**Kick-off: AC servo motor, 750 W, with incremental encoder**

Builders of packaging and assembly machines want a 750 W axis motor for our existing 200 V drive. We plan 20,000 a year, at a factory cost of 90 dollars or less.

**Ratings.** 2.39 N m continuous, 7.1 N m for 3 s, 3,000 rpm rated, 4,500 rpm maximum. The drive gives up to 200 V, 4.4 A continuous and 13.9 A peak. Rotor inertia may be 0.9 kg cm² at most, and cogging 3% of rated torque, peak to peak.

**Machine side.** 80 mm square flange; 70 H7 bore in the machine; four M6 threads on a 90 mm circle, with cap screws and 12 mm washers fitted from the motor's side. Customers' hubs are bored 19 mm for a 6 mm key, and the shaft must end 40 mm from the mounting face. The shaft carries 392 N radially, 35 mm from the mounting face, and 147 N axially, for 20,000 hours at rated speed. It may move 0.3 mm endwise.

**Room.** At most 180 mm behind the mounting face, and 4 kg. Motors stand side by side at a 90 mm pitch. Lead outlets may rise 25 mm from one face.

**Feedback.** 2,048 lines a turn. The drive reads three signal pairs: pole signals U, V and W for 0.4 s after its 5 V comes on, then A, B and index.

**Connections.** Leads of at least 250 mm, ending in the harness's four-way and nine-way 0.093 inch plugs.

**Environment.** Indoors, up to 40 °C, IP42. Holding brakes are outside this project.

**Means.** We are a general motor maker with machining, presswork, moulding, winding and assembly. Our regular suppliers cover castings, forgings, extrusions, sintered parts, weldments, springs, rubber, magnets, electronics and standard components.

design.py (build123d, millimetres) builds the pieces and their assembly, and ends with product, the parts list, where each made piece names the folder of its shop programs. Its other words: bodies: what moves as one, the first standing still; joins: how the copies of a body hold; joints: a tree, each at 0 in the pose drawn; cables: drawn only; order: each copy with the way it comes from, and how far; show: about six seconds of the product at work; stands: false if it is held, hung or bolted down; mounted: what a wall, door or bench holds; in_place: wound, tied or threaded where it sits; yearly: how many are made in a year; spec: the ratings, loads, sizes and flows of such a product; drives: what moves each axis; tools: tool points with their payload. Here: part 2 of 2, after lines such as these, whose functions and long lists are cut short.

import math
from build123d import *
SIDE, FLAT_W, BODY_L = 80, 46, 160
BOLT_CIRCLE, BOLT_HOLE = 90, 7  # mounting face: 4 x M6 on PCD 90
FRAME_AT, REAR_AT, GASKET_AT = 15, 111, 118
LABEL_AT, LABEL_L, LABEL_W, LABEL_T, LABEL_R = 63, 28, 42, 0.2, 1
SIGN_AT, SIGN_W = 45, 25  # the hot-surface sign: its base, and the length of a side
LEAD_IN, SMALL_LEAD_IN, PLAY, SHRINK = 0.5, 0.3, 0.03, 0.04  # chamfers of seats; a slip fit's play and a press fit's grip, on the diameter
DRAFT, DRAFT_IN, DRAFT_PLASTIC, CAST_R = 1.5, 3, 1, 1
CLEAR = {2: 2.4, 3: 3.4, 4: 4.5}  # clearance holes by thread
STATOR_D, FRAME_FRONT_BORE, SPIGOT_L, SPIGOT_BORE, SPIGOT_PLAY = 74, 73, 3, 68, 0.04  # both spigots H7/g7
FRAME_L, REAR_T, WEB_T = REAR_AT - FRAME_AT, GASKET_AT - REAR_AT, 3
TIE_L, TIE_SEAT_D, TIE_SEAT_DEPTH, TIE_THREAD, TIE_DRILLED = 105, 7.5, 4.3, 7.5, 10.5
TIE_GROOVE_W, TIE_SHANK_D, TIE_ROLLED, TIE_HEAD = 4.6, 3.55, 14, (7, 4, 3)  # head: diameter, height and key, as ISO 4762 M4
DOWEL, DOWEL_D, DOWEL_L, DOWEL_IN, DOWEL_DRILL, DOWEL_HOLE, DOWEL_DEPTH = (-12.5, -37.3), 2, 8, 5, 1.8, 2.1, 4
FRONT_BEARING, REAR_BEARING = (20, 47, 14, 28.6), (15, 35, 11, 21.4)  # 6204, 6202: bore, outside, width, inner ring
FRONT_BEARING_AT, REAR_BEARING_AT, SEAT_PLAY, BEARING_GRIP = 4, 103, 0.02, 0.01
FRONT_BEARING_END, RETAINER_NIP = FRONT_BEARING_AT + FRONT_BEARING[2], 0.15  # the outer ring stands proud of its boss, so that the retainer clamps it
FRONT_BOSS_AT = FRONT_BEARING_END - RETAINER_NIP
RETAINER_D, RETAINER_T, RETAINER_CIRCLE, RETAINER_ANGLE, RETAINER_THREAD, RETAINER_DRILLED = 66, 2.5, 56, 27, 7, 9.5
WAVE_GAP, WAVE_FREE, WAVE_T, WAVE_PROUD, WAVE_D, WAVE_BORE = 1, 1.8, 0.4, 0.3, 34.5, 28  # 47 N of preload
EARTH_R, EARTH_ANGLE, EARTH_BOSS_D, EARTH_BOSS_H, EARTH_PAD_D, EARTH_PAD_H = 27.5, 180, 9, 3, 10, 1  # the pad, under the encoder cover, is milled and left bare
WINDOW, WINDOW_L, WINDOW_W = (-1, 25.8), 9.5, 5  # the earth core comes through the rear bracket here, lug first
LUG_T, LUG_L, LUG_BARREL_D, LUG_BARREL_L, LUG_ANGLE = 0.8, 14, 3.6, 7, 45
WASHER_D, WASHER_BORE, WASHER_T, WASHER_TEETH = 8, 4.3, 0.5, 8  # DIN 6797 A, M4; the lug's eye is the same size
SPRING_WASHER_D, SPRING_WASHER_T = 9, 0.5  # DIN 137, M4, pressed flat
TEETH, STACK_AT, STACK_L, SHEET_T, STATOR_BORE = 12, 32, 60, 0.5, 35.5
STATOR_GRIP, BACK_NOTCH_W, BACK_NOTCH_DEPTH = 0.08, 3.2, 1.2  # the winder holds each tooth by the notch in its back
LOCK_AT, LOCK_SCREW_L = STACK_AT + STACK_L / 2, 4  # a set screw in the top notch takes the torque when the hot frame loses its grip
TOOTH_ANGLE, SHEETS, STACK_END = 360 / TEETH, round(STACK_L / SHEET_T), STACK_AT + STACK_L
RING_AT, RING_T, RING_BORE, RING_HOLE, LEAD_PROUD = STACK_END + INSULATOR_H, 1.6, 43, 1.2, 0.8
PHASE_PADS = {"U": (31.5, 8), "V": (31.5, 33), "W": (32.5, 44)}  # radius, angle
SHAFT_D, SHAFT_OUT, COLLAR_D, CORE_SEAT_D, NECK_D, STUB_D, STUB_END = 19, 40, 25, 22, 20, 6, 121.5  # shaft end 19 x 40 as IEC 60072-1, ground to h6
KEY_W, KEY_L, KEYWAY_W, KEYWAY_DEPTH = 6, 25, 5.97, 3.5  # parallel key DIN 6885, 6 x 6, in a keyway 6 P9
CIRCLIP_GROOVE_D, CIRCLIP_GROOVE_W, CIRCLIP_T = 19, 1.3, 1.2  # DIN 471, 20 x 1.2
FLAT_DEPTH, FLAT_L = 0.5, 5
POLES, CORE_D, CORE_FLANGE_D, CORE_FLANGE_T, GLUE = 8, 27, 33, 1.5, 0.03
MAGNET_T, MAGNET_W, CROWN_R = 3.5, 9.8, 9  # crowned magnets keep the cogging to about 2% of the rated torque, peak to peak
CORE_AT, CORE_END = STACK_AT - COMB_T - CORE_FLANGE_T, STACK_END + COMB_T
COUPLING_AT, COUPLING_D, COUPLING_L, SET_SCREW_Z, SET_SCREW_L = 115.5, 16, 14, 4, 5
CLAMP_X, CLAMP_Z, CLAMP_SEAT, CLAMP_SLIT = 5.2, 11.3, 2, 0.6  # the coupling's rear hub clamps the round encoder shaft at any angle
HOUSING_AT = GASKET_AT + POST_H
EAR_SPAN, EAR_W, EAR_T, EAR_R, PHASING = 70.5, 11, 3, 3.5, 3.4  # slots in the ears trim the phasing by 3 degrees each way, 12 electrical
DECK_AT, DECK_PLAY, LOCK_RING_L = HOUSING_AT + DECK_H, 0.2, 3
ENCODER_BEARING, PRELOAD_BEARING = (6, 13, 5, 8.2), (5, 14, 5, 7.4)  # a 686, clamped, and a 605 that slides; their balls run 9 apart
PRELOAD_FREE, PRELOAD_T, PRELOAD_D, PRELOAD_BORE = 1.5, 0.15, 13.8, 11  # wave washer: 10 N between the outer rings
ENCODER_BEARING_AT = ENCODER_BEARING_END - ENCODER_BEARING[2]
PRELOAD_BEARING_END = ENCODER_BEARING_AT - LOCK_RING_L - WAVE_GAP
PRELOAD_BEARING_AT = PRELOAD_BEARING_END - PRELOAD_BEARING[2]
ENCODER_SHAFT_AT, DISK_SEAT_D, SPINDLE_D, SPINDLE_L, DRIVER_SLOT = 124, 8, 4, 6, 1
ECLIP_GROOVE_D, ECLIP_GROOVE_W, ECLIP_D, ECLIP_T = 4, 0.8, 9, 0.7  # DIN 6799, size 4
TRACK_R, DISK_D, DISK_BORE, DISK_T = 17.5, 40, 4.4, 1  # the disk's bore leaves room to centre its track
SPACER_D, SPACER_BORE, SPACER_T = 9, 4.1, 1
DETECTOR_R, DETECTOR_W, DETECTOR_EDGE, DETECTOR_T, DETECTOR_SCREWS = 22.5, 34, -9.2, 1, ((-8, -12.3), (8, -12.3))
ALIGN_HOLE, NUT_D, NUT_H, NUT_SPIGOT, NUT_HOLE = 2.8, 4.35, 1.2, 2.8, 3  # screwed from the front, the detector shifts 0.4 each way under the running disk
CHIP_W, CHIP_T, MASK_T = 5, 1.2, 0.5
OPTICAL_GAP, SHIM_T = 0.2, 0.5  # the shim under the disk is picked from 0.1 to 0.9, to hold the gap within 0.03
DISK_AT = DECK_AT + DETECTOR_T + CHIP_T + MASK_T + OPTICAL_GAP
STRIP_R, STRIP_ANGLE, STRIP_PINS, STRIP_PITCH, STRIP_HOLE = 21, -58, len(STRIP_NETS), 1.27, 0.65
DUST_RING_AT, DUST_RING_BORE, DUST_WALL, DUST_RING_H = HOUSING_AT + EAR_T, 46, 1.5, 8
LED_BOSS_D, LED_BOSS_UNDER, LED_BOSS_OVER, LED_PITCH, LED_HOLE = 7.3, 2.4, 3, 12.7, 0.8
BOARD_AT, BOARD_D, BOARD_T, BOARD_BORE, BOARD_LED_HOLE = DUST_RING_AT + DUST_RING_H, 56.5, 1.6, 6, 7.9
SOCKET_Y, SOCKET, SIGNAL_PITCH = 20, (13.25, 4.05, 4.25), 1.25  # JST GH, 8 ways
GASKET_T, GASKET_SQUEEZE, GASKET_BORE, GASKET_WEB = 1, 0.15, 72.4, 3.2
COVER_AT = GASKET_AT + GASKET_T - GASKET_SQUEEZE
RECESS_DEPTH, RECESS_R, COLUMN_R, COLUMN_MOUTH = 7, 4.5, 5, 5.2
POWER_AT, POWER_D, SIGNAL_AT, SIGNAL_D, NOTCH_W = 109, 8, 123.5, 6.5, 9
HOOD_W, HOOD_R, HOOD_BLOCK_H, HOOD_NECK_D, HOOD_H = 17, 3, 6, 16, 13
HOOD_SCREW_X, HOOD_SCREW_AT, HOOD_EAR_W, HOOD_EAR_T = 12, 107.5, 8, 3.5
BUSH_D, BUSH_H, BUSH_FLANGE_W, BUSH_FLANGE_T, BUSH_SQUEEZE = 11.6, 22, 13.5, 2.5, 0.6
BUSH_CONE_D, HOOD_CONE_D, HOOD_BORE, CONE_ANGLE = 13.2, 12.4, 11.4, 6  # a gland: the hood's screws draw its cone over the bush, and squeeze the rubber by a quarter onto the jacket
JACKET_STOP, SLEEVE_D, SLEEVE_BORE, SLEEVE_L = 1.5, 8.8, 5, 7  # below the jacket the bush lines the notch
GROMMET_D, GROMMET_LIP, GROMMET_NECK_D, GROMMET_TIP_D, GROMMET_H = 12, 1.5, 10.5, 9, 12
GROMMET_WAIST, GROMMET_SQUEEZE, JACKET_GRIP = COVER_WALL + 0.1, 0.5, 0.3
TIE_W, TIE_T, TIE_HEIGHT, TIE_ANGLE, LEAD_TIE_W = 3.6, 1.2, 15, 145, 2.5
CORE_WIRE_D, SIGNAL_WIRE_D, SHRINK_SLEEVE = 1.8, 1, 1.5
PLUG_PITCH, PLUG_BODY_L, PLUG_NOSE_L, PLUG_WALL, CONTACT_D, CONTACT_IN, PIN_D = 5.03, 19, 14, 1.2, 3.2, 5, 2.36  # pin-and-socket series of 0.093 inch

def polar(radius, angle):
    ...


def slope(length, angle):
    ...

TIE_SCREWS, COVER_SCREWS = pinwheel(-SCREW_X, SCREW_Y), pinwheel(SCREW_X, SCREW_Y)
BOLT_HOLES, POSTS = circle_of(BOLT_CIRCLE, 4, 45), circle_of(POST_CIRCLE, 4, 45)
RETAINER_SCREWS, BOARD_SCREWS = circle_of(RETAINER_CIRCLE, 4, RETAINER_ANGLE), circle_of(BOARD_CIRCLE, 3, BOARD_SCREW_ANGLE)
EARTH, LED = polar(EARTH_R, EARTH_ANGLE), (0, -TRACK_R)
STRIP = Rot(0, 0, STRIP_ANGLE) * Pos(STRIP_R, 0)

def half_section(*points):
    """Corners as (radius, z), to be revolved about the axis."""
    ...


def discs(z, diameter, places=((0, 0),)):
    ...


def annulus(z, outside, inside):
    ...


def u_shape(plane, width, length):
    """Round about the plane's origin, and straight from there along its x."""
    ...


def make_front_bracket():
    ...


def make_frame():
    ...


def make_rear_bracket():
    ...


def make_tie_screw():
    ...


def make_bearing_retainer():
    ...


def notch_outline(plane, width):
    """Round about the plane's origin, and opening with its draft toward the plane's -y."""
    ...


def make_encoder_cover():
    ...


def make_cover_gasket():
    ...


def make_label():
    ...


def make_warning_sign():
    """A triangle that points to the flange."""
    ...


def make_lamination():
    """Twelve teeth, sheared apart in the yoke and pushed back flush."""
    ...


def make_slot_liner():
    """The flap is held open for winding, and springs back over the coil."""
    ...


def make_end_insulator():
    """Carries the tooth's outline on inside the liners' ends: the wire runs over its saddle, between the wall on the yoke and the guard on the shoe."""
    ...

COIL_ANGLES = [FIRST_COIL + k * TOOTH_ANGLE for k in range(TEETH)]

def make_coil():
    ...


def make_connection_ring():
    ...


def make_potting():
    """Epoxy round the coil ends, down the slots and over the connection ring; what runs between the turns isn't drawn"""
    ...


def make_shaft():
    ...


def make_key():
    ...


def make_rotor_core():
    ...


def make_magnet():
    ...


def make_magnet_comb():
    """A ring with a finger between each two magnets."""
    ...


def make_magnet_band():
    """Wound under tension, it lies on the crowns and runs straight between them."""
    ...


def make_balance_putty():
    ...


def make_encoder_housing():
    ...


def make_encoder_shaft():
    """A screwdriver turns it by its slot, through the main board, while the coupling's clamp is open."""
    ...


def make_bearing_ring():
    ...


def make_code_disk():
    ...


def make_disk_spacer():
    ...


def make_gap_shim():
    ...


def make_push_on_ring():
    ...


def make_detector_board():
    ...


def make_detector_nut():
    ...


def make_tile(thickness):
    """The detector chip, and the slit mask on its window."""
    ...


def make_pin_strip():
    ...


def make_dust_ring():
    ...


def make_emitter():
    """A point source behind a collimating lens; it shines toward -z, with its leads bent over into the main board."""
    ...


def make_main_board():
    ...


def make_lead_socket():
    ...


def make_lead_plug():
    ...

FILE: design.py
def make_coupling():
    with BuildPart() as coupling:
        extrude(annulus(0, COUPLING_D, PRELOAD_BEARING[0]), COUPLING_L)
        extrude(discs(0, STUB_D), COUPLING_L / 2, mode=Mode.SUBTRACT)
        chamfer(coupling.edges().filter_by(GeomType.CIRCLE).filter_by(lambda edge: abs(edge.center().Z - COUPLING_L / 2) > 1), 0.3)
        for k, side in enumerate((1, -1, 1)):
            flexure = COUPLING_L / 2 + (k - 0.5) * 0.9
            with Locations((side * (COUPLING_D - STUB_D) / 4, 0, flexure)):
                Box(COUPLING_D * 0.8, COUPLING_D, 0.4, mode=Mode.SUBTRACT)
        with Locations((0, 0, flexure)):
            Box(COUPLING_D, CLAMP_SLIT, COUPLING_L, align=(Align.MIN, Align.CENTER, Align.MIN), mode=Mode.SUBTRACT)
        for place, size, start, length in (((0, SET_SCREW_Z), 3, 0, COUPLING_D), ((CLAMP_X, CLAMP_Z), 4.2, CLAMP_SEAT, COUPLING_D),
                                           ((CLAMP_X, CLAMP_Z), CLEAR[2], 0, COUPLING_D), ((CLAMP_X, CLAMP_Z), 2, 0, -COUPLING_D)):
            with BuildSketch(Plane.XZ.offset(-start)):
                with Locations(place):
                    Circle(size / 2)
            extrude(amount=-length, mode=Mode.SUBTRACT)
    return coupling.part


# ---- Outlets and plugs; they stand on z = 0, with y toward the flange
HOOD_SCREWS = [(side * HOOD_SCREW_X, POWER_AT - HOOD_SCREW_AT) for side in (-1, 1)]


def bush_flange(room):
    with BuildSketch() as sketch:
        RectangleRounded(BUSH_FLANGE_W + 2 * room, BUSH_FLANGE_W + 2 * room, HOOD_R - 1 + room)
    return sketch.sketch


def make_outlet_hood():
    roof = BUSH_FLANGE_T - BUSH_SQUEEZE
    throat = roof + (HOOD_CONE_D - HOOD_BORE) / slope(2, CONE_ANGLE)
    with BuildPart() as hood:
        with BuildSketch():
            RectangleRounded(HOOD_W, HOOD_W, HOOD_R)
        extrude(amount=HOOD_BLOCK_H, taper=DRAFT)
        fillet(hood.edges().group_by(Axis.Z)[-1], LEAD_IN)
        with BuildSketch():
            with Locations((0, HOOD_SCREWS[0][1])):
                SlotCenterToCenter(2 * HOOD_SCREW_X, HOOD_EAR_W)
        extrude(amount=HOOD_EAR_T, taper=DRAFT)
        extrude(discs(0, HOOD_NECK_D), HOOD_H, taper=DRAFT)
        fillet(hood.edges().group_by(Axis.Z)[-1], LEAD_IN)
        extrude(bush_flange(BUSH_SQUEEZE), roof, taper=DRAFT, mode=Mode.SUBTRACT)
        revolve(half_section((0, roof), (HOOD_CONE_D / 2, roof), (HOOD_BORE / 2, throat), (HOOD_BORE / 2 - slope(HOOD_H - throat, DRAFT_PLASTIC), HOOD_H), (0, HOOD_H)), mode=Mode.SUBTRACT)
        extrude(discs(0, CLEAR[3], HOOD_SCREWS), HOOD_EAR_T, mode=Mode.SUBTRACT)
    return hood.part


def make_power_bush():
    with BuildPart() as bush:
        extrude(bush_flange(0), BUSH_FLANGE_T)
        extrude(discs(BUSH_FLANGE_T, BUSH_CONE_D), (BUSH_CONE_D - BUSH_D) / slope(2, CONE_ANGLE), taper=CONE_ANGLE)
        extrude(discs(0, BUSH_D), BUSH_H)
        fillet(bush.edges().group_by(Axis.Z)[-1], 1)
        extrude(annulus(0, SLEEVE_D, SLEEVE_BORE), -SLEEVE_L)
        fillet(bush.edges().group_by(Axis.Z)[0], 0.8)
        extrude(discs(0, SLEEVE_BORE), JACKET_STOP, mode=Mode.SUBTRACT)
        extrude(discs(JACKET_STOP, POWER_D - JACKET_GRIP), BUSH_H, mode=Mode.SUBTRACT)
    return bush.part


def make_encoder_grommet():
    to_gasket = SIGNAL_AT - COVER_AT + GASKET_SQUEEZE
    with BuildPart() as grommet:
        revolve(half_section((0, 0), (GROMMET_D / 2, 0), (GROMMET_D / 2, GROMMET_LIP), (GROMMET_NECK_D / 2, GROMMET_LIP + 1), (GROMMET_TIP_D / 2, GROMMET_H), (0, GROMMET_H)))
        extrude(notch_outline(Plane((0, 0, -GROMMET_WAIST), x_dir=(-1, 0, 0), z_dir=(0, 0, 1)), NOTCH_W + GROMMET_SQUEEZE), GROMMET_WAIST)
        extrude(u_shape(Plane((0, 0, -GROMMET_WAIST), x_dir=(0, 1, 0), z_dir=(0, 0, -1)), GROMMET_D, to_gasket), GROMMET_LIP)
        with Locations((0, to_gasket, 0)):
            Box(2 * GROMMET_D, GROMMET_D, GROMMET_D, align=(Align.CENTER, Align.MIN, Align.MAX), mode=Mode.SUBTRACT)
        extrude(discs(0, SIGNAL_D - JACKET_GRIP), GROMMET_H, both=True, mode=Mode.SUBTRACT)
    return grommet.part


def make_cable_tie(bore, width):
    with BuildPart() as tie:
        with BuildSketch():
            Circle(bore / 2 + TIE_T)
            with Locations((bore / 2 + LEAD_IN, 0)):
                RectangleRounded(width + 1, width + 1.5, 0.8, align=(Align.MIN, Align.CENTER))
            Circle(bore / 2, mode=Mode.SUBTRACT)
        extrude(amount=width)
    return tie.part


def cavities(rows):
    return [((i - (rows - 1) / 2) * PLUG_PITCH, (j - (rows - 1) / 2) * PLUG_PITCH) for j in range(rows) for i in range(rows)]


def make_plug(rows):
    """Square nylon housing: the cores enter at z = 0, the latch lies on +y, and one cut corner keys the nose."""
    nose, length = rows * PLUG_PITCH, PLUG_BODY_L + PLUG_NOSE_L
    side = nose + 2 * PLUG_WALL
    with BuildPart() as plug:
        with BuildSketch():
            RectangleRounded(side, side, PLUG_WALL)
        extrude(amount=PLUG_BODY_L)
        with BuildSketch(Plane.XY.offset(PLUG_BODY_L)) as tip:
            RectangleRounded(nose, nose, LEAD_IN)
            with Locations((nose / 2, -nose / 2)):
                Rectangle(2, 2, rotation=45, mode=Mode.SUBTRACT)
        extrude(amount=PLUG_NOSE_L)
        extrude(discs(0, CONTACT_D, cavities(rows)), length, mode=Mode.SUBTRACT)
        with BuildSketch(Plane((0, side / 2, 0), x_dir=(0, 0, 1), z_dir=(-1, 0, 0))):
            Polygon((6, 2.6), (6, 1.4), (13, 1), (13, 0), (16, 0), (16, 1), (23, 1), (23, 0), (24.5, 0), (26.5, 2.2), (13, 2.2), align=None)
        extrude(amount=PLUG_PITCH / 2, both=True)
    return plug.part


def make_contact():
    with BuildPart() as contact:
        revolve(half_section((0, 6), (CORE_WIRE_D / 2 + 0.1, 6), (CORE_WIRE_D / 2 + 0.1, 0), (CONTACT_D / 2, 0), (CONTACT_D / 2, 12), (PIN_D / 2, 13), (PIN_D / 2, 25), (0, 26)))
    return contact.part


def make_earth_lug():
    with BuildPart() as lug:
        with BuildSketch():
            Circle(WASHER_D / 2)
            Rectangle(LUG_L - 1, LUG_BARREL_D - 1, align=(Align.MIN, Align.CENTER))
            Circle(WASHER_BORE / 2, mode=Mode.SUBTRACT)
        extrude(amount=LUG_T)
        with BuildSketch(Plane((LUG_L, 0, LUG_BARREL_D / 2), z_dir=(-1, 0, 0))):
            Circle(LUG_BARREL_D / 2 - 0.1)
            Circle(CORE_WIRE_D / 2, mode=Mode.SUBTRACT)
        extrude(amount=LUG_BARREL_L)
    return lug.part


# ---- Standard parts
def make_bearing_ring_inner(bore, outside, width, land, balls=False):
    with BuildPart() as ring:
        extrude(annulus(0, land, bore), width)
        chamfer(ring.edges().filter_by(GeomType.CIRCLE).group_by(SortBy.RADIUS)[0], 0.3)
        if balls:
            with Locations((0, 0, width / 2)):
                Torus((bore + outside) / 4, (outside - bore) / 6)  # the row of balls
    return ring.part


def make_bearing_ring_outer(bore, outside, width, land, balls=False):
    with BuildPart() as ring:
        extrude(annulus(0, outside, land + 0.6), width)
        chamfer(ring.edges().filter_by(GeomType.CIRCLE).group_by(SortBy.RADIUS)[-1], 0.3)
        if balls:
            with Locations((0, 0, width / 2)):
                Torus((bore + outside) / 4, (outside - bore) / 6 + 0.05, mode=Mode.SUBTRACT)
    return ring.part


def make_wave_washer(outside, bore, thickness):
    """Three waves, drawn a little higher than their gap and not at their free height"""
    crest = (WAVE_GAP + WAVE_PROUD - thickness) / 2
    with BuildPart() as washer:
        rims = [Edge.make_spline([Vector(*polar(d / 2, angle), crest * (1 + math.cos(math.radians(3 * angle)))) for angle in range(0, 360, 15)], periodic=True) for d in (bore, outside)]
        add(Solid.extrude(Face.make_surface_from_curves(*rims), (0, 0, thickness)))
    return washer.part


def make_circlip():
    with BuildPart() as clip:
        with BuildSketch():
            with Locations((0, -0.6)):
                Circle(CIRCLIP_GROOVE_D / 2 + 2)
            with Locations(*[(side * 2.6, CIRCLIP_GROOVE_D / 2 + 1.7) for side in (-1, 1)]):
                Circle(2)
                Circle(1, mode=Mode.SUBTRACT)
            Circle(CIRCLIP_GROOVE_D / 2, mode=Mode.SUBTRACT)
            Rectangle(1.6, CIRCLIP_GROOVE_D, align=(Align.CENTER, Align.MIN), mode=Mode.SUBTRACT)
        extrude(amount=CIRCLIP_T)
    return clip.part


def make_e_clip():
    with BuildPart() as clip:
        with BuildSketch():
            add(annulus(0, ECLIP_D, ECLIP_GROOVE_D))
            Rectangle(ECLIP_D, 3.3, align=(Align.MIN, Align.CENTER), mode=Mode.SUBTRACT)
        extrude(amount=ECLIP_T)
    return clip.part


def make_earth_washer():
    with BuildPart() as washer:
        with BuildSketch():
            add(annulus(0, WASHER_D, WASHER_BORE))
            with PolarLocations(WASHER_D / 2, WASHER_TEETH):
                Rectangle(2, 1.2, mode=Mode.SUBTRACT)
        extrude(amount=WASHER_T)
    return washer.part


def make_spring_washer():
    with BuildPart() as washer:
        extrude(annulus(0, SPRING_WASHER_D, WASHER_BORE), SPRING_WASHER_T)
    return washer.part


def make_dowel():
    with BuildPart() as dowel:
        extrude(discs(0, DOWEL_D), DOWEL_L)
        chamfer(dowel.edges().filter_by(GeomType.CIRCLE), 0.2)
    return dowel.part


def make_screw(size, length, head, height, key=None, point=True):
    """A cap screw with that key, or a pan head with a cross recess."""
    with BuildPart() as screw:
        extrude(discs(0, size), -length)
        if point:
            chamfer(screw.edges().group_by(Axis.Z)[0], 0.12 * size)
        extrude(discs(0, head), height)
        fillet(screw.edges().group_by(Axis.Z)[-1], height * (0.1 if key else 0.55))
        with BuildSketch(Plane.XY.offset(height)):
            if key:
                RegularPolygon(key / 2, 6, major_radius=False)
            else:
                for turn in (0, 90):
                    Rectangle(size, size / 4, rotation=turn)
        extrude(amount=-0.55 * height, mode=Mode.SUBTRACT)
    return screw.part


def make_button_screw(size, length, head, height, key):
    with BuildPart() as screw:
        extrude(discs(0, size), -length)
        chamfer(screw.edges().group_by(Axis.Z)[0], 0.12 * size)
        revolve(half_section((0, 0), (head / 2, 0), (head / 2, 0.15 * height), (0.45 * head, 0.4 * height), (0.22 * head, height), (0, height)))
        with BuildSketch(Plane.XY.offset(height)):
            RegularPolygon(key / 2, 6, major_radius=False)
        extrude(amount=-0.6 * height, mode=Mode.SUBTRACT)
    return screw.part


def make_set_screw(length):
    with BuildPart() as screw:
        extrude(discs(0, 3), -length)
        chamfer(screw.edges().group_by(Axis.Z)[0], 0.36)
        with BuildSketch():
            RegularPolygon(1.5 / 2, 6, major_radius=False)
        extrude(amount=-2, mode=Mode.SUBTRACT)
    return screw.part


# ---- Places
MOTOR = Location(Plane((0, 0, SIDE / 2), x_dir=(0, -1, 0), z_dir=(-1, 0, 0)))
FLIP, UPRIGHT = Rot(180, 0, 0), Rot(-90, 0, 0)


def at(z, place=(0, 0), turn=0):
    """On or beside the axis, z behind the mounting face."""
    return MOTOR * Pos(*place, z) * Rot(0, 0, turn)


def above(z, height=SIDE / 2):
    """Upright, that high above the axis."""
    return at(z, (0, height)) * UPRIGHT


SIGNAL_PLUG = Pos(-121, -37, 86) * Rot(0, 0, -18) * Rot(0, 90, 0) * Rot(0, 0, 155)
POWER_PLUG = Pos(-150, -4, 90) * Rot(0, 0, -98) * Rot(0, 92, 0) * Rot(0, 0, 180)
EARTH_LUG = at(GASKET_AT + EARTH_PAD_H + WASHER_T, EARTH, LUG_ANGLE)
LEAD_SOCKET = at(BOARD_AT + BOARD_T, (0, SOCKET_Y))

if __name__ == "__main__":
    lamination, liner, coil, magnet, putty = make_lamination(), make_slot_liner(), make_coil(), make_magnet(), make_balance_putty()
    insulator, dowel, contact, comb, nut = make_end_insulator(), make_dowel(), make_contact(), make_magnet_comb(), make_detector_nut()
    tie_screw, cover_screw, short_screw = make_tie_screw(), make_screw(3, 40, 6, 2.4), make_screw(3, 8, 5.6, 2.4)
    board_screw, detector_screw, button_screw = make_screw(2, 14, 4, 1.6), make_screw(2, 5, 4, 1.6), make_button_screw(3, 8, 5.7, 1.65, 2)
    assembly = Compound(children=[
        at(0) * make_front_bracket(),  # Front bracket-1
        at(FRAME_AT) * make_frame(),  # Frame-1
        at(REAR_AT) * make_rear_bracket(),  # Rear bracket-1
        at(GASKET_AT) * make_cover_gasket(),  # Cover gasket-1
        at(COVER_AT) * make_encoder_cover(),  # Encoder cover-1
        above(LABEL_AT) * make_label(),  # Label-1
        above(SIGN_AT) * make_warning_sign(),  # Warning sign-1
        *[at(z, DOWEL) * dowel for z in (FRAME_AT + DOWEL_IN - DOWEL_L, REAR_AT - DOWEL_IN)],  # Dowel
        *[at(GASKET_AT - TIE_SEAT_DEPTH, place) * tie_screw for place in TIE_SCREWS],  # Tie screw
        *[at(BODY_L - RECESS_DEPTH, place) * cover_screw for place in COVER_SCREWS],  # Cover screw
        *[at(STACK_AT + k * SHEET_T) * lamination for k in range(SHEETS)],  # Lamination
        *[at(z, turn=angle) * side * liner for z, side in ((STACK_AT, Rot()), (STACK_END, FLIP)) for angle in COIL_ANGLES],  # Slot liner
        *[at(z, turn=angle) * end * insulator for z, end in ((STACK_AT, FLIP), (STACK_END, Rot())) for angle in COIL_ANGLES],  # End insulator
        above(LOCK_AT, STATOR_D / 2 - BACK_NOTCH_DEPTH + LOCK_SCREW_L) * make_set_screw(LOCK_SCREW_L),  # Lock screw-1
        *[at(STACK_AT, turn=angle) * coil for angle in COIL_ANGLES],  # Coil
        at(STACK_AT) * make_potting(),  # Potting-1
        at(RING_AT) * make_connection_ring(),  # Connection ring-1
        at(0) * make_shaft(),  # Shaft-1
        above(KEY_L - KEY_W / 2 - SHAFT_OUT, SHAFT_D / 2 - KEYWAY_DEPTH) * Rot(0, 0, 90) * make_key(),  # Key-1
        at(CORE_AT) * make_rotor_core(),  # Rotor core-1
        *[at(z) * end * comb for z, end in ((STACK_AT, Rot()), (STACK_END, FLIP))],  # Magnet comb
        *[at(STACK_AT, turn=k * 360 / POLES) * magnet for k in range(POLES)],  # Magnet
        at(STACK_AT) * make_magnet_band(),  # Magnet band-1
        at(CORE_AT, (0, -(COLLAR_D + CORE_FLANGE_D) / 4)) * FLIP * putty,  # Balance putty-1
        at(CORE_END, (0, (CORE_D + CORE_FLANGE_D) / 4)) * putty,  # Balance putty-2
        at(FRONT_BEARING_AT) * make_bearing_ring_inner(*FRONT_BEARING),  # Front bearing inner-1
        at(FRONT_BEARING_AT) * make_bearing_ring_outer(*FRONT_BEARING),  # Front bearing outer-1
        at(FRONT_BEARING_AT - CIRCLIP_T) * make_circlip(),  # Circlip-1
        at(FRONT_BEARING_END) * make_bearing_retainer(),  # Bearing retainer-1
        *[at(FRONT_BEARING_END + RETAINER_T, place) * button_screw for place in RETAINER_SCREWS],  # Retainer screw
        at(REAR_BEARING_AT) * make_bearing_ring_inner(*REAR_BEARING, balls=True),  # Rear bearing inner-1
        at(REAR_BEARING_AT) * make_bearing_ring_outer(*REAR_BEARING, balls=True),  # Rear bearing outer-1
        at(REAR_BEARING_AT + REAR_BEARING[2] - WAVE_PROUD / 2) * make_wave_washer(WAVE_D, WAVE_BORE, WAVE_T),  # Wave washer-1
        EARTH_LUG * make_earth_lug(),  # Earth lug-1
        EARTH_LUG * Pos(0, 0, -WASHER_T) * make_earth_washer(),  # Earth washer-1
        EARTH_LUG * Pos(0, 0, LUG_T) * make_spring_washer(),  # Spring washer-1
        EARTH_LUG * Pos(0, 0, LUG_T + SPRING_WASHER_T) * make_screw(4, 8, 8, 3.1),  # Earth screw-1
        at(COUPLING_AT) * make_coupling(),  # Coupling-1
        above(COUPLING_AT + SET_SCREW_Z, STUB_D / 2 - FLAT_DEPTH + SET_SCREW_L) * make_set_screw(SET_SCREW_L),  # Set screw-1
        above(COUPLING_AT + CLAMP_Z, CLAMP_SEAT) * Pos(CLAMP_X, 0) * make_screw(2, 6, 3.8, 2, 1.5),  # Clamp screw-1
        at(HOUSING_AT) * make_encoder_housing(),  # Encoder housing-1
        *[at(HOUSING_AT + EAR_T, place) * short_screw for place in POSTS],  # Encoder screw
        at(ENCODER_SHAFT_AT) * make_encoder_shaft(),  # Encoder shaft-1
        at(ENCODER_BEARING_AT) * make_bearing_ring_inner(*ENCODER_BEARING),  # Encoder bearing inner-1
        at(ENCODER_BEARING_AT) * make_bearing_ring_outer(*ENCODER_BEARING),  # Encoder bearing outer-1
        at(PRELOAD_BEARING_END - WAVE_PROUD / 2) * make_wave_washer(PRELOAD_D, PRELOAD_BORE, PRELOAD_T),  # Preload washer-1
        at(PRELOAD_BEARING_AT) * make_bearing_ring_inner(*PRELOAD_BEARING, balls=True),  # Preload bearing inner-1
        at(PRELOAD_BEARING_AT) * make_bearing_ring_outer(*PRELOAD_BEARING, balls=True),  # Preload bearing outer-1
        at(PRELOAD_BEARING_AT - ECLIP_T) * make_e_clip(),  # E-clip-1
        at(ENCODER_BEARING_AT - LOCK_RING_L) * make_bearing_ring(),  # Bearing ring-1
        at(DECK_AT) * make_detector_board(),  # Detector board-1
        at(DECK_AT + DETECTOR_T, LED) * make_tile(CHIP_T),  # Detector chip-1
        at(DECK_AT + DETECTOR_T + CHIP_T, LED) * make_tile(MASK_T),  # Slit mask-1
        at(DECK_AT + DETECTOR_T) * STRIP * make_pin_strip(),  # Pin strip-1
        *[at(DECK_AT + DETECTOR_T, place) * nut for place in DETECTOR_SCREWS],  # Detector nut
        *[at(DECK_AT - WEB_T, place) * FLIP * detector_screw for place in DETECTOR_SCREWS],  # Detector screw
        at(DISK_AT - SHIM_T) * make_gap_shim(),  # Gap shim-1
        at(DISK_AT) * make_code_disk(),  # Code disk-1
        at(DISK_AT + DISK_T) * make_disk_spacer(),  # Disk spacer-1
        at(DISK_AT + DISK_T + SPACER_T) * make_push_on_ring(),  # Push-on ring-1
        at(DUST_RING_AT) * make_dust_ring(),  # Dust ring-1
        at(BOARD_AT) * make_main_board(),  # Main board-1
        at(BOARD_AT + LED_BOSS_OVER, LED) * make_emitter(),  # Emitter-1
        *[at(BOARD_AT + BOARD_T, place) * board_screw for place in BOARD_SCREWS],  # Board screw
        LEAD_SOCKET * make_lead_socket(),  # Lead socket-1
        LEAD_SOCKET * make_lead_plug(),  # Lead plug-1
        above(SIGNAL_AT) * make_encoder_grommet(),  # Encoder grommet-1
        above(POWER_AT) * make_power_bush(),  # Power bush-1
        above(POWER_AT) * make_outlet_hood(),  # Outlet hood-1
        *[above(POWER_AT) * Pos(*place, HOOD_EAR_T) * short_screw for place in HOOD_SCREWS],  # Hood screw
        above(POWER_AT, SIDE / 2 + TIE_HEIGHT) * Rot(0, 0, TIE_ANGLE) * make_cable_tie(BUSH_D - BUSH_SQUEEZE, TIE_W),  # Cable tie-1
        above(SIGNAL_AT, SIDE / 2 - GROMMET_WAIST - GROMMET_LIP - LEAD_TIE_W) * Rot(0, 0, -90) * make_cable_tie(SIGNAL_D - JACKET_GRIP, LEAD_TIE_W),  # Lead tie-1
        POWER_PLUG * make_plug(2),  # Power plug-1
        *[POWER_PLUG * Pos(*place, CONTACT_IN) * contact for place in cavities(2)],  # Power contact
        SIGNAL_PLUG * make_plug(3),  # Encoder plug-1
        *[SIGNAL_PLUG * Pos(*place, CONTACT_IN) * contact for place in cavities(3)],  # Encoder contact
    ])


# ---- Leads
def spot(place, *point):
    return (place * Pos(*point)).position


def way(place, *direction):
    return spot(place, *direction) - place.position


def cable(d, colour, points, start, end):
    """It leaves the first point along start, and reaches the last along end."""
    points = [Vector(point) for point in points]
    ways = [Vector(start), *[(b - a).normalized() + (c - b).normalized() for a, b, c in zip(points, points[1:], points[2:])], Vector(end)]
    return {"d": d, "finish": f"{colour} plastic", "through": [["stator", list(point), list(along.normalized())] for point, along in zip(points, ways)]}


def laid(d, colour, *stations):
    """Each station is a point and a direction in the motor's own axes."""
    return {"d": d, "finish": f"{colour} plastic", "through": [["stator", list(spot(MOTOR, *point)), list(way(MOTOR, *along).normalized())] for point, along in stations]}


UP, DOWN, REARWARD = Vector(0, 0, 1), Vector(0, 0, -1), Vector(-1, 0, 0)
POWER_LOOP = [(-POWER_AT, 0, SIDE + JACKET_STOP), (-POWER_AT, 0, 103), (-106, 3, 123), (-99, 10, 136), (-79, 28, 150), (-46, 45, 149), (-18, 46, 134), (-10, 35, 120), (-22, 20, 106),
              (-58, 12, 96), (-90, 14.5, 92.5)]
POWER_SLEEVE = [POWER_LOOP[-1], (-110, 15, 92), (-137, 14, 93)]
SIGNAL_LOOP = [(-123.5, 0, 73), (-123.5, 0, 93), (-120, 2, 111), (-104, 17, 125), (-70, 39, 131), (-44, 56, 123), (-38, 55, 114), (-60, 41, 108), (-103, 20, 109), (-124, 6, 107), (-135, -4, 101)]
SIGNAL_SLEEVE = [SIGNAL_LOOP[-1], (-140, -17, 96), (-143, -33, 91)]
POWER_COLOURS, POWER_CAVITIES = ("red", "white", "blue", "green"), (2, 0, 3, 1)  # U, V, W and earth
SIGNAL_COLOURS = ("red", "black", "yellow", "light blue", "grey", "orange", "dark blue", "blue", "green")  # the last is the screen's

def power_cores():
    """From the jacket's inner end through the bush: the phases in a slack quarter turn to the connection ring, the earth through its window to the lug. From its outer end to the plug."""
    inner, end, half, bend = [], Vector(POWER_SLEEVE[-1]), CORE_WIRE_D / 2, 3.2 * CORE_WIRE_D
    inward, mouth = (0, -1, 0), SIDE / 2 - SLEEVE_L
    for colour, (x, z), pad in zip(POWER_COLOURS, ((-half, -half), (half, half), (half, -half), (-half, half)), (*PHASE_PADS.values(), None)):
        z += POWER_AT
        stations = [((x, SIDE / 2 + JACKET_STOP, z), inward), ((x, mouth, z), inward)]
        if pad:
            radius, angle = pad
            turn = bend + half - x
            stations.append(((x + turn, mouth - turn, z), (1, 0, 0)))
            rise = z - RING_AT - RING_T
            above_pad = angle + math.degrees(max(bend, rise) / radius)
            if x < 0:
                stations.append(((*polar(radius - 4, 40), z), (*polar(1, -40), 0)))
            stations += [((*polar(radius - 0.5, above_pad), z), (*polar(1, above_pad - 88), 0)), ((*polar(radius, angle), z - rise), (0, 0, -1))]
        else:
            barrel, toward = (MOTOR.inverse() * EARTH_LUG * Pos(LUG_L - 1, 0, LUG_BARREL_D / 2)).position, Vector(*polar(-1, LUG_ANGLE))
            stations += [((*WINDOW, GASKET_AT - 1), (0, 0, 1)), (Vector(*WINDOW, GASKET_AT - 1 + bend) + toward * bend, toward), (barrel, toward)]
        inner.append(laid(CORE_WIRE_D, colour, *stations))
    outer = [cable(CORE_WIRE_D, colour, [end + (0, -x * 0.36, y * 0.36), spot(POWER_PLUG, x, y, 0), spot(POWER_PLUG, x, y, CONTACT_IN + 1)], REARWARD, way(POWER_PLUG, 0, 0, 1))
             for colour, (x, y) in zip(POWER_COLOURS, [cavities(2)[k] for k in POWER_CAVITIES])]
    return inner + outer


def signal_cores():
    """From the jacket's inner end round the encoder to the main board's plug, and from its outer end to the nine-way plug."""
    inner, plug_z, run_y = [], BOARD_AT + BOARD_T + SOCKET[2] / 2, 30.5
    for k, colour in enumerate(SIGNAL_COLOURS[:8]):
        x, row = (k - 3.5) * SIGNAL_PITCH, (k % 2 - 0.5) * SIGNAL_WIRE_D
        points = [(x / 2.5, SIGNAL_LOOP[0][2] - SIDE / 2, SIGNAL_AT + row), (x / 2, run_y - 2 + row, SIGNAL_AT + 6), (x, run_y + 1, plug_z - 12), (x, run_y, plug_z - 4), (x, run_y - 4.5, plug_z), (x, SOCKET_Y + SOCKET[1] / 2 + 2, plug_z)]
        inner.append(cable(SIGNAL_WIRE_D, colour, [spot(MOTOR, *point) for point in points], DOWN, DOWN))
    end, heading = Vector(SIGNAL_SLEEVE[-1]), Vector(SIGNAL_SLEEVE[-1]) - SIGNAL_SLEEVE[-2]
    outer = []
    for colour, (x, y) in zip(SIGNAL_COLOURS, cavities(3)):
        mouth = spot(SIGNAL_PLUG, x, y, 0)
        off = mouth - SIGNAL_PLUG.position
        outer.append(cable(SIGNAL_WIRE_D * 1.3, colour, [end + Vector(off.Y, 0, off.Z) * 0.25, mouth, spot(SIGNAL_PLUG, x, y, CONTACT_IN + 1)], heading, way(SIGNAL_PLUG, 0, 0, 1)))
    return inner + outer


# ---- Product
def copies(piece, count):
    return [f"{piece}-{k + 1}" for k in range(count)]


def made(folder, material, finish, **more):
    return {"folder": folder, "material": material, "finish": finish, **more}


def bought(name, material, finish, grams, **more):
    return {"bought": name, "material": material, "finish": finish, "grams": grams, **more}


def put(names, side, travel):
    return {"put": [names] if isinstance(names, str) else names, "from": list(side), "travel": travel}


def tapped(size, places, top, bottom):
    return [{"male": False, "d": size, "pitch": {2: 0.4, 3: 0.5, 4: 0.7}[size], "from": [x, y, top], "to": [x, y, bottom]} for x, y in places]


FORWARD, BLACK = -REARWARD, "black paint"
LAMINATIONS, LINERS, COILS, MAGNETS = copies("Lamination", SHEETS), copies("Slot liner", 2 * TEETH), copies("Coil", TEETH), copies("Magnet", POLES)
INSULATORS, COMBS = copies("End insulator", 2 * TEETH), copies("Magnet comb", 2)
FLOATING_BEARING = "deep groove ball bearing 6202 ZZ, 15 x 35 x 11"  # its outer ring slides in its seat, and only the balls locate it
SMALL_FLOATING_BEARING = "deep groove ball bearing 605 ZZ, 5 x 14 x 5"
SENSOR_UNIT = "optical encoder chip 5 x 5 with its slit mask aligned on it: 2048 lines, differential fields, logic outputs A, B, Z, U, V, W, 5 V 0.05 W, to 120 C"
POWER_UNIT = "4-way latching nylon plug with 0.093 inch crimp pins, 5.03 mm pitch, 250 V 14 A"
SIGNAL_UNIT = "9-way latching nylon plug with 0.093 inch crimp pins, 5.03 mm pitch"

product = {
    "name": "AC servo motor, 750 W, 80 mm flange",
    "yearly": 20000,
    "pieces": {
        "Front bracket": made("front_bracket", "aluminium A380", "aluminium",
                              threads=tapped(4, TIE_SCREWS, FRAME_AT, FRAME_AT - TIE_THREAD) + tapped(3, RETAINER_SCREWS, FRONT_BOSS_AT, FRONT_BOSS_AT - RETAINER_THREAD)),
        "Frame": made("frame", "aluminium 6063-T6", BLACK),
        "Rear bracket": made("rear_bracket", "aluminium A380", BLACK),
        "Encoder cover": made("encoder_cover", "aluminium A380", BLACK),
        "Cover gasket": made("cover_gasket", "rubber NBR", "black rubber"),
        "Label": made("label", "PET", "white plastic"),
        "Warning sign": bought(f"hot-surface warning sticker ISO 7010 W017, {SIGN_W} mm, to 120 C", "PET", "yellow plastic", 0.07),
        "Lamination": made("lamination", "electrical steel M400-50A", "steel"),
        "Slot liner": made("slot_liner", "PET", "#e8e0c8 plastic", flexible=True),
        "End insulator": made("end_insulator", "PBT-GF30 V0", "white plastic"),
        "Coil": made("coil", "copper", "copper", flexible=True),  # the stock is enamelled winding wire
        "Connection ring": made("connection_ring", "FR4", "green plastic"),
        "Shaft": made("shaft", "steel C45", "steel"),
        "Rotor core": made("rotor_core", "alloy steel 42CrMo4", "steel"),
        "Magnet comb": made("magnet_comb", "PBT-GF30 V0", "white plastic"),
        "Bearing retainer": made("bearing_retainer", "steel DC01", "zinc steel"),
        "Tie screw": made("tie_screw", "bolt steel 23MnB4", "zinc steel", threads=[{"male": True, "d": 4, "pitch": 0.7, "from": [0, 0, TIE_ROLLED - TIE_L], "to": [0, 0, -TIE_L]}]),
        "Encoder housing": made("encoder_housing", "aluminium A380", "aluminium"),
        "Encoder shaft": made("encoder_shaft", "stainless steel 303", "stainless steel"),
        "Bearing ring": made("bearing_ring", "brass C360", "brass"),
        "Disk spacer": made("disk_spacer", "aluminium 5052-H32", "aluminium"),
        "Dust ring": made("dust_ring", "PBT-GF30 V0", "black plastic"),
        "Detector board": made("detector_board", "FR4", "green plastic"),
        "Main board": made("main_board", "FR4", "green plastic"),
        "Outlet hood": made("outlet_hood", "PBT-GF30 V0", "black plastic"),
        "Power bush": made("power_bush", "rubber NBR", "black rubber"),
        "Encoder grommet": made("encoder_grommet", "rubber NBR", "black rubber"),
        "Potting": bought("filled epoxy potting resin, class B", "epoxy resin", "clear", 105),  # 66 cm3, with what runs between the turns
        "Magnet": bought(f"NdFeB crowned arc magnet N48SH, {MAGNET_W} x {MAGNET_T} x {STACK_L}, parallel grain, unmagnetised", "neodymium magnet", "nickel", 14.7),
        "Magnet band": bought("glass-fibre banding tape in epoxy", "glass fibre", "#d8cf9f plastic", 3),
        "Balance putty": bought("epoxy balancing putty", "epoxy resin", "blue plastic", 0.02),
        "Key": bought(f"parallel key DIN 6885 {KEY_W} x {KEY_W} x {KEY_L}, one end round", "steel C45", "steel", 6.9),
        "Front bearing inner": {"bought": "BEARING 6204"},
        "Front bearing outer": {"bought": "BEARING 6204"},
        "Rear bearing inner": bought(FLOATING_BEARING, "bearing steel 100Cr6", "steel", 20),
        "Rear bearing outer": bought(FLOATING_BEARING, "bearing steel 100Cr6", "steel", 25),
        "Encoder bearing inner": {"bought": "BEARING 686"},
        "Encoder bearing outer": {"bought": "BEARING 686"},
        "Preload bearing inner": bought(SMALL_FLOATING_BEARING, "bearing steel 100Cr6", "steel", 1.3),
        "Preload bearing outer": bought(SMALL_FLOATING_BEARING, "bearing steel 100Cr6", "steel", 2.2),
        "Preload washer": bought(f"bearing preload wave washer {PRELOAD_D} x {PRELOAD_BORE} x {PRELOAD_T}, {PRELOAD_FREE} high", "spring steel", "blackened steel", 0.06, flexible=True),
        "Circlip": bought("circlip DIN 471 20 x 1.2", "spring steel", "blackened steel", 1.3, flexible=True),
        "Wave washer": bought(f"bearing preload wave washer {WAVE_D} x {WAVE_BORE} x {WAVE_T}, {WAVE_FREE} high", "spring steel", "blackened steel", 1, flexible=True),
        "E-clip": {"bought": "DIN6799 4"},
        "Coupling": bought("slit flexible shaft coupling 16 x 14, set-screw hub 6, clamp hub 5", "stainless steel 303", "stainless steel", 17,
                           threads=[{"male": False, "d": 3, "pitch": 0.5, "from": [0, COUPLING_D / 2, SET_SCREW_Z], "to": [0, STUB_D / 2, SET_SCREW_Z]},
                                    {"male": False, "d": 2, "pitch": 0.4, "from": [CLAMP_X, -CLAMP_SLIT / 2, CLAMP_Z], "to": [CLAMP_X, 1 - COUPLING_D / 2, CLAMP_Z]}]),
        "Code disk": bought("chrome-on-glass code disk 40 x 1, 2048 lines with index and U, V, W tracks for 8 poles", "glass", "clear", 3.1),
        "Gap shim": bought(f"shim ring DIN 988, 4 x 8 x {SHIM_T}", "spring steel", "steel", 0.15),
        "Slit mask": bought(SENSOR_UNIT, "glass", "clear", 0.03),
        "Push-on ring": bought("push-on retaining ring for a 4 mm shaft", "spring steel", "blackened steel", 0.1, flexible=True),
        "Detector chip": bought(SENSOR_UNIT, "epoxy resin", "black plastic", 0.06),
        "Detector nut": bought("surface-mount nut M2, tinned", "brass C360", "tin", 0.14, threads=tapped(2, [(0, 0)], NUT_H, DECK_PLAY - DETECTOR_T)),
        "Emitter": bought("point-source infrared LED with collimating lens, TO-46, parallel within 1.5 degrees, 850 nm, 1.5 V 20 mA, to 125 C", "glass", "nickel", 0.3),
        "Pin strip": bought(f"board-to-board pin strip, {STRIP_PINS} ways, 1.27 mm pitch", "brass C260", "brass", 0.13),
        "Lead socket": bought("JST GH socket SM08B-GHS-TB, 8 ways, to 105 C", "PA6", "white plastic", 0.3),
        "Lead plug": bought("JST GH plug GHR-08V-S, 8 ways", "PA6", "white plastic", 0.2),
        "Earth lug": bought("crimp ring terminal M4, 1.25 mm2", "copper", "tin", 0.8),
        "Earth washer": bought("toothed lock washer DIN 6797 A, M4", "spring steel", "zinc steel", 0.1),
        "Spring washer": {"bought": "DIN137 M4"},
        "Cable tie": bought("nylon cable tie 3.6 mm", "PA6", "black plastic", 0.3),
        "Lead tie": bought("nylon cable tie 2.5 mm", "PA6", "black plastic", 0.1),  # drawn tight on the encoder lead behind its grommet, it takes a pull off the cores
        "Power plug": bought(POWER_UNIT, "PA6", "white plastic", 4),
        "Power contact": bought(POWER_UNIT, "brass C260", "tin", 0.5),
        "Encoder plug": bought(SIGNAL_UNIT, "PA6", "white plastic", 8),
        "Encoder contact": bought(SIGNAL_UNIT, "brass C260", "tin", 0.5),
        "Dowel": {"bought": "ISO2338 2x8"},
        "Cover screw": bought("long pan head screw DIN 7985, M3 x 40", "bolt steel 23MnB4", "blackened steel", 2.3, threads=[{"male": True, "d": 3, "pitch": 0.5, "from": [0, 0, 0], "to": [0, 0, -40]}]),
        "Retainer screw": {"bought": "ISO7380 M3x8"},
        "Encoder screw": {"bought": "ISO7045 M3x8"},
        "Hood screw": {"bought": "ISO7045 M3x8", "finish": "blackened steel"},
        "Earth screw": {"bought": "ISO7045 M4x8"},
        "Board screw": {"bought": "ISO7045 M2x14"},
        "Detector screw": {"bought": "ISO7045 M2x5"},
        "Clamp screw": {"bought": "ISO4762 M2x6"},
        "Set screw": {"bought": f"ISO4026 M3x{SET_SCREW_L}"},
        "Lock screw": {"bought": f"ISO4026 M3x{LOCK_SCREW_L}"},
    },  # every screw but the earth screw is set with threadlocker, which isn't listed
    "bodies": {
        "stator": ["Front bracket-1"],
        "rotor": ["Shaft-1", "Key-1", "Rotor core-1", *COMBS, *MAGNETS, "Magnet band-1", *copies("Balance putty", 2), "Front bearing inner-1", "Rear bearing inner-1", "Circlip-1",
                  "Coupling-1", "Set screw-1", "Clamp screw-1", "Encoder shaft-1", "Encoder bearing inner-1", "Preload bearing inner-1", "E-clip-1", "Gap shim-1", "Code disk-1", "Disk spacer-1", "Push-on ring-1"],
    },
    "joins": [
        *[[a, b, "weld"] for a, b in zip(LAMINATIONS, LAMINATIONS[1:])],  # locked by their dimples, and after winding by laser seams down the twelve grooves
        *[[sheet, "Frame-1", "press"] for sheet in LAMINATIONS[2:]],  # shrunk in; the first two lie over the relief
        *[[cap, LAMINATIONS[-(k >= TEETH)], "press"] for k, cap in enumerate(INSULATORS)],
        *[[coil, "Connection ring-1", "solder"] for coil in COILS],
        *[["Potting-1", wetted, "glue"] for wetted in ("Connection ring-1", *COILS, *LINERS, *INSULATORS)],
        *[[dowel, "Frame-1", "press"] for dowel in copies("Dowel", 2)],
        ["Label-1", "Frame-1", "glue"], ["Warning sign-1", "Frame-1", "glue"],
        ["Key-1", "Shaft-1", "press"], ["Rotor core-1", "Shaft-1", "press"], ["Front bearing inner-1", "Shaft-1", "press"], ["Rear bearing inner-1", "Shaft-1", "press"],
        ["Circlip-1", "Shaft-1", "snap"],
        *[[magnet, other, "glue"] for magnet in MAGNETS for other in ("Rotor core-1", "Magnet band-1")],
        *[[comb, "Rotor core-1", "glue"] for comb in COMBS],
        ["Balance putty-1", "Rotor core-1", "glue"], ["Balance putty-2", COMBS[1], "glue"],
        ["Encoder bearing inner-1", "Encoder shaft-1", "press"], ["Preload bearing inner-1", "Encoder shaft-1", "press"], ["Coupling-1", "Encoder shaft-1", "clamp"],
        ["Bearing ring-1", "Encoder housing-1", "press"],
        ["Gap shim-1", "Encoder shaft-1", "glue"], ["Code disk-1", "Gap shim-1", "glue"], ["Disk spacer-1", "Code disk-1", "glue"], ["Push-on ring-1", "Encoder shaft-1", "press"],
        ["Detector chip-1", "Detector board-1", "solder"], *[[nut, "Detector board-1", "solder"] for nut in copies("Detector nut", 2)],
        ["Pin strip-1", "Detector board-1", "solder"], ["Pin strip-1", "Main board-1", "solder"],
        ["Emitter-1", "Main board-1", "solder"], ["Lead socket-1", "Main board-1", "solder"],
        ["Lead plug-1", "Lead socket-1", "press"],  # it latches, and the latch isn't drawn
        ["Cable tie-1", "Power bush-1", "tie"],
    ],
    "joints": [{"name": "shaft", "type": "hinge", "on": "stator", "moves": "rotor", "at": [0, 0, SIDE / 2], "axis": [1, 0, 0]}],
    "drives": [{"joint": "shaft", "by": [LAMINATIONS[SHEETS // 2], "Magnet-1"], "rated": 2.39, "peak": 7.1, "speed": 4500 * 6, "brake": False}],
    "tools": [{"on": "Shaft-1", "at": [SHAFT_OUT - 5, 0, SIDE / 2], "payload_kg": 40}],  # the rated radial load of 392 N, as a weight
    # Rails: three phases, 200 V, 4.4 A rated and 13.9 A peak, from the external drive; 5 V, 0.15 A for the encoder, from the same drive.
    # Coils: power plug, power lead (4 x 0.75 mm2), connection ring, star. The green core ends in the earth lug on the rear bracket.
    # Encoder: nine-way plug, screened lead, lead plug, main board (multiplexer, line driver, emitter), pin strip, detector board.
    # For 0.4 s after its 5 V comes on, the three pairs carry the pole signals U, V and W; from then on A, B and Z.
    # At rated load and 40 C ambient the case reaches about 95 C: the encoder's chips are rated to 120 C or more.
    # The screen takes the ninth pin, and is open at the motor.
    # There is no brake, fan or temperature sensor. Fuses, overload trip and stop circuit are the drive's, and cut the three phases.
    "cables": [
        cable(POWER_D, "black", POWER_LOOP, UP, Vector(POWER_SLEEVE[1]) - POWER_LOOP[-2]),
        cable(POWER_D + SHRINK_SLEEVE, "black", POWER_SLEEVE, Vector(POWER_SLEEVE[1]) - POWER_LOOP[-2], REARWARD),
        cable(SIGNAL_D, "black", SIGNAL_LOOP, UP, Vector(SIGNAL_SLEEVE[1]) - SIGNAL_LOOP[-2]),
        cable(SIGNAL_D + SHRINK_SLEEVE, "black", SIGNAL_SLEEVE, Vector(SIGNAL_SLEEVE[1]) - SIGNAL_LOOP[-2], Vector(SIGNAL_SLEEVE[-1]) - SIGNAL_SLEEVE[-2]),
        *power_cores(),
        *signal_cores(),
    ],
    "order": [
        # The die locks the sheets into a stack. It is snapped at its tabs into twelve tooth blocks, which are capped, lined and wound one by one,
        # closed on a mandrel with each vee in its neighbour, and welded. Here the teeth stay in their ring
        {"group": "wound stator", "steps": [
            {"put": [LAMINATIONS[0]]},
            *[put(sheet, REARWARD, 5) for sheet in LAMINATIONS[1:]],
            put(LINERS[:TEETH], REARWARD, 70),
            put(LINERS[TEETH:], REARWARD, 70),
            *[put(INSULATORS[k:TEETH:2], FORWARD, 10) for k in range(2)],
            *[put(INSULATORS[TEETH + k::2], REARWARD, 10) for k in range(2)],
            *[{"put": [coil], "in_place": "wound"} for coil in COILS],
            put("Connection ring-1", REARWARD, 10),
            {"put": ["Potting-1"], "in_place": "poured"},
        ]},
        {"group": "framed stator", "steps": [
            {"put": ["Frame-1"]},
            put("@wound stator", REARWARD, 100),
            put("Lock screw-1", UP, 10),
            put("Dowel-1", FORWARD, 10),
            put("Dowel-2", REARWARD, 10),
        ]},
        {"group": "rotor", "steps": [
            {"put": ["Shaft-1"]},
            put("Rotor core-1", REARWARD, 100),
            put(COMBS[0], REARWARD, 100),
            put(MAGNETS, REARWARD, 100),
            put(COMBS[1], REARWARD, 35),
            {"put": ["Magnet band-1"], "in_place": "wound"},  # the rotor is magnetised once the band has cured, and then balanced
            put("Balance putty-1", FORWARD, 15),
            put("Balance putty-2", REARWARD, 35),
            put(["Front bearing inner-1", "Front bearing outer-1"], FORWARD, 65),
            put("Circlip-1", FORWARD, 50),
            put(["Rear bearing inner-1", "Rear bearing outer-1"], REARWARD, 25),
        ]},
        {"group": "end shield", "steps": [{"put": ["Rear bracket-1"]}, put("Wave washer-1", FORWARD, 15)]},
        {"group": "spindle", "steps": [{"put": ["Encoder shaft-1"]}, put(["Encoder bearing inner-1", "Encoder bearing outer-1"], FORWARD, 25)]},
        {"group": "detector", "steps": [
            {"put": ["Detector board-1"]},
            put(["Pin strip-1", *copies("Detector nut", 2)], REARWARD, 10),
            put(["Detector chip-1", "Slit mask-1"], REARWARD, 10),
        ]},
        {"group": "main board", "steps": [{"put": ["Main board-1"]}, put("Lead socket-1", REARWARD, 10)]},
        {"group": "encoder", "steps": [
            {"put": ["Encoder housing-1"]},
            put("@spindle", FORWARD, 30),
            put("Bearing ring-1", FORWARD, 20),
            put("Preload washer-1", FORWARD, 20),
            put(["Preload bearing inner-1", "Preload bearing outer-1"], FORWARD, 20),
            put("E-clip-1", Vector(0, 1, 0), 12),
            put("@detector", REARWARD, 15),
            put("Gap shim-1", REARWARD, 12),
            put("Code disk-1", REARWARD, 12),
            put("Disk spacer-1", REARWARD, 12),
            put("Push-on ring-1", REARWARD, 12),  # it holds the disk while the track is centred within 0.005 under a microscope, before the glue is cured
            put("Dust ring-1", REARWARD, 15),
            put("@main board", REARWARD, 12),
            put(copies("Board screw", 3), REARWARD, 20),
            put("Emitter-1", REARWARD, 12),
            put(copies("Detector screw", 2), FORWARD, 20),  # the detector is shifted by these until A and B are in quadrature; then they are tightened, and the pin strip is soldered
        ]},
        {"group": "cover", "steps": [{"put": ["Encoder cover-1"]}, put("Encoder grommet-1", FORWARD, 15), {"put": ["Lead tie-1"], "in_place": "tied"}]},
        {"put": ["Front bracket-1"]},
        put("@rotor", REARWARD, 65),
        put("Bearing retainer-1", REARWARD, 110),
        put(copies("Retainer screw", 4), REARWARD, 115),
        put("@framed stator", REARWARD, 115),
        put("@end shield", REARWARD, 25),
        put(copies("Tie screw", 4), REARWARD, 135),
        put("Earth washer-1", REARWARD, 30),
        put("Earth lug-1", REARWARD, 30),
        put("Spring washer-1", REARWARD, 30),
        put("Earth screw-1", REARWARD, 35),
        put("Coupling-1", REARWARD, 30),
        put("Set screw-1", UP, 40),
        put("@encoder", REARWARD, 25),
        put(copies("Encoder screw", 4), REARWARD, 25),
        put("Clamp screw-1", UP, 40),  # direct current holds the rotor on a pole while the encoder shaft is turned to the edge of U; the ears' slots trim it against the back EMF
        put("Lead plug-1", UP, 20),
        put("Cover gasket-1", REARWARD, 45),
        put("@cover", REARWARD, 45),
        put(copies("Cover screw", 4), REARWARD, 50),
        put("Power bush-1", UP, 15),
        put("Outlet hood-1", UP, 25),
        put(copies("Hood screw", 2), UP, 30),
        {"put": ["Cable tie-1"], "in_place": "tied"},
        put(["Key-1", "Label-1", "Warning sign-1"], UP, 10),
        put(["Power plug-1", *copies("Power contact", 4)], UP, 30),
        put(["Encoder plug-1", *copies("Encoder contact", 9)], UP, 30),
    ],
    "show": [{"move": {"shaft": 90}, "seconds": 1}, {"move": {"shaft": -90}, "seconds": 1}, {"move": {"shaft": 1440}, "seconds": 3, "steady": True}, {"move": {"shaft": 1080}, "seconds": 1}],
    "spec": {
        "size": [BODY_L + SHAFT_OUT, None, None],
        "grams": 3400,
        "mates": [["Front bracket-1", f"PCD {BOLT_CIRCLE}"]],
        "volts": 200,  # from the drive's inverter, not from the mains
        "watts": 750,
        "ip": 42,
        "loads": [{"on": "Shaft-1", "newtons": 392, "way": [0, 0, -1], "at": [SHAFT_OUT - 5, 0, SIDE / 2]}, {"on": "Shaft-1", "newtons": 147, "way": [-1, 0, 0], "at": [SHAFT_OUT, 0, SIDE / 2]},
                  {"joint": "shaft", "newton_metres": 7.1}],
    },
    "stands": False,
    "mounted": ["Front bracket-1"],
}
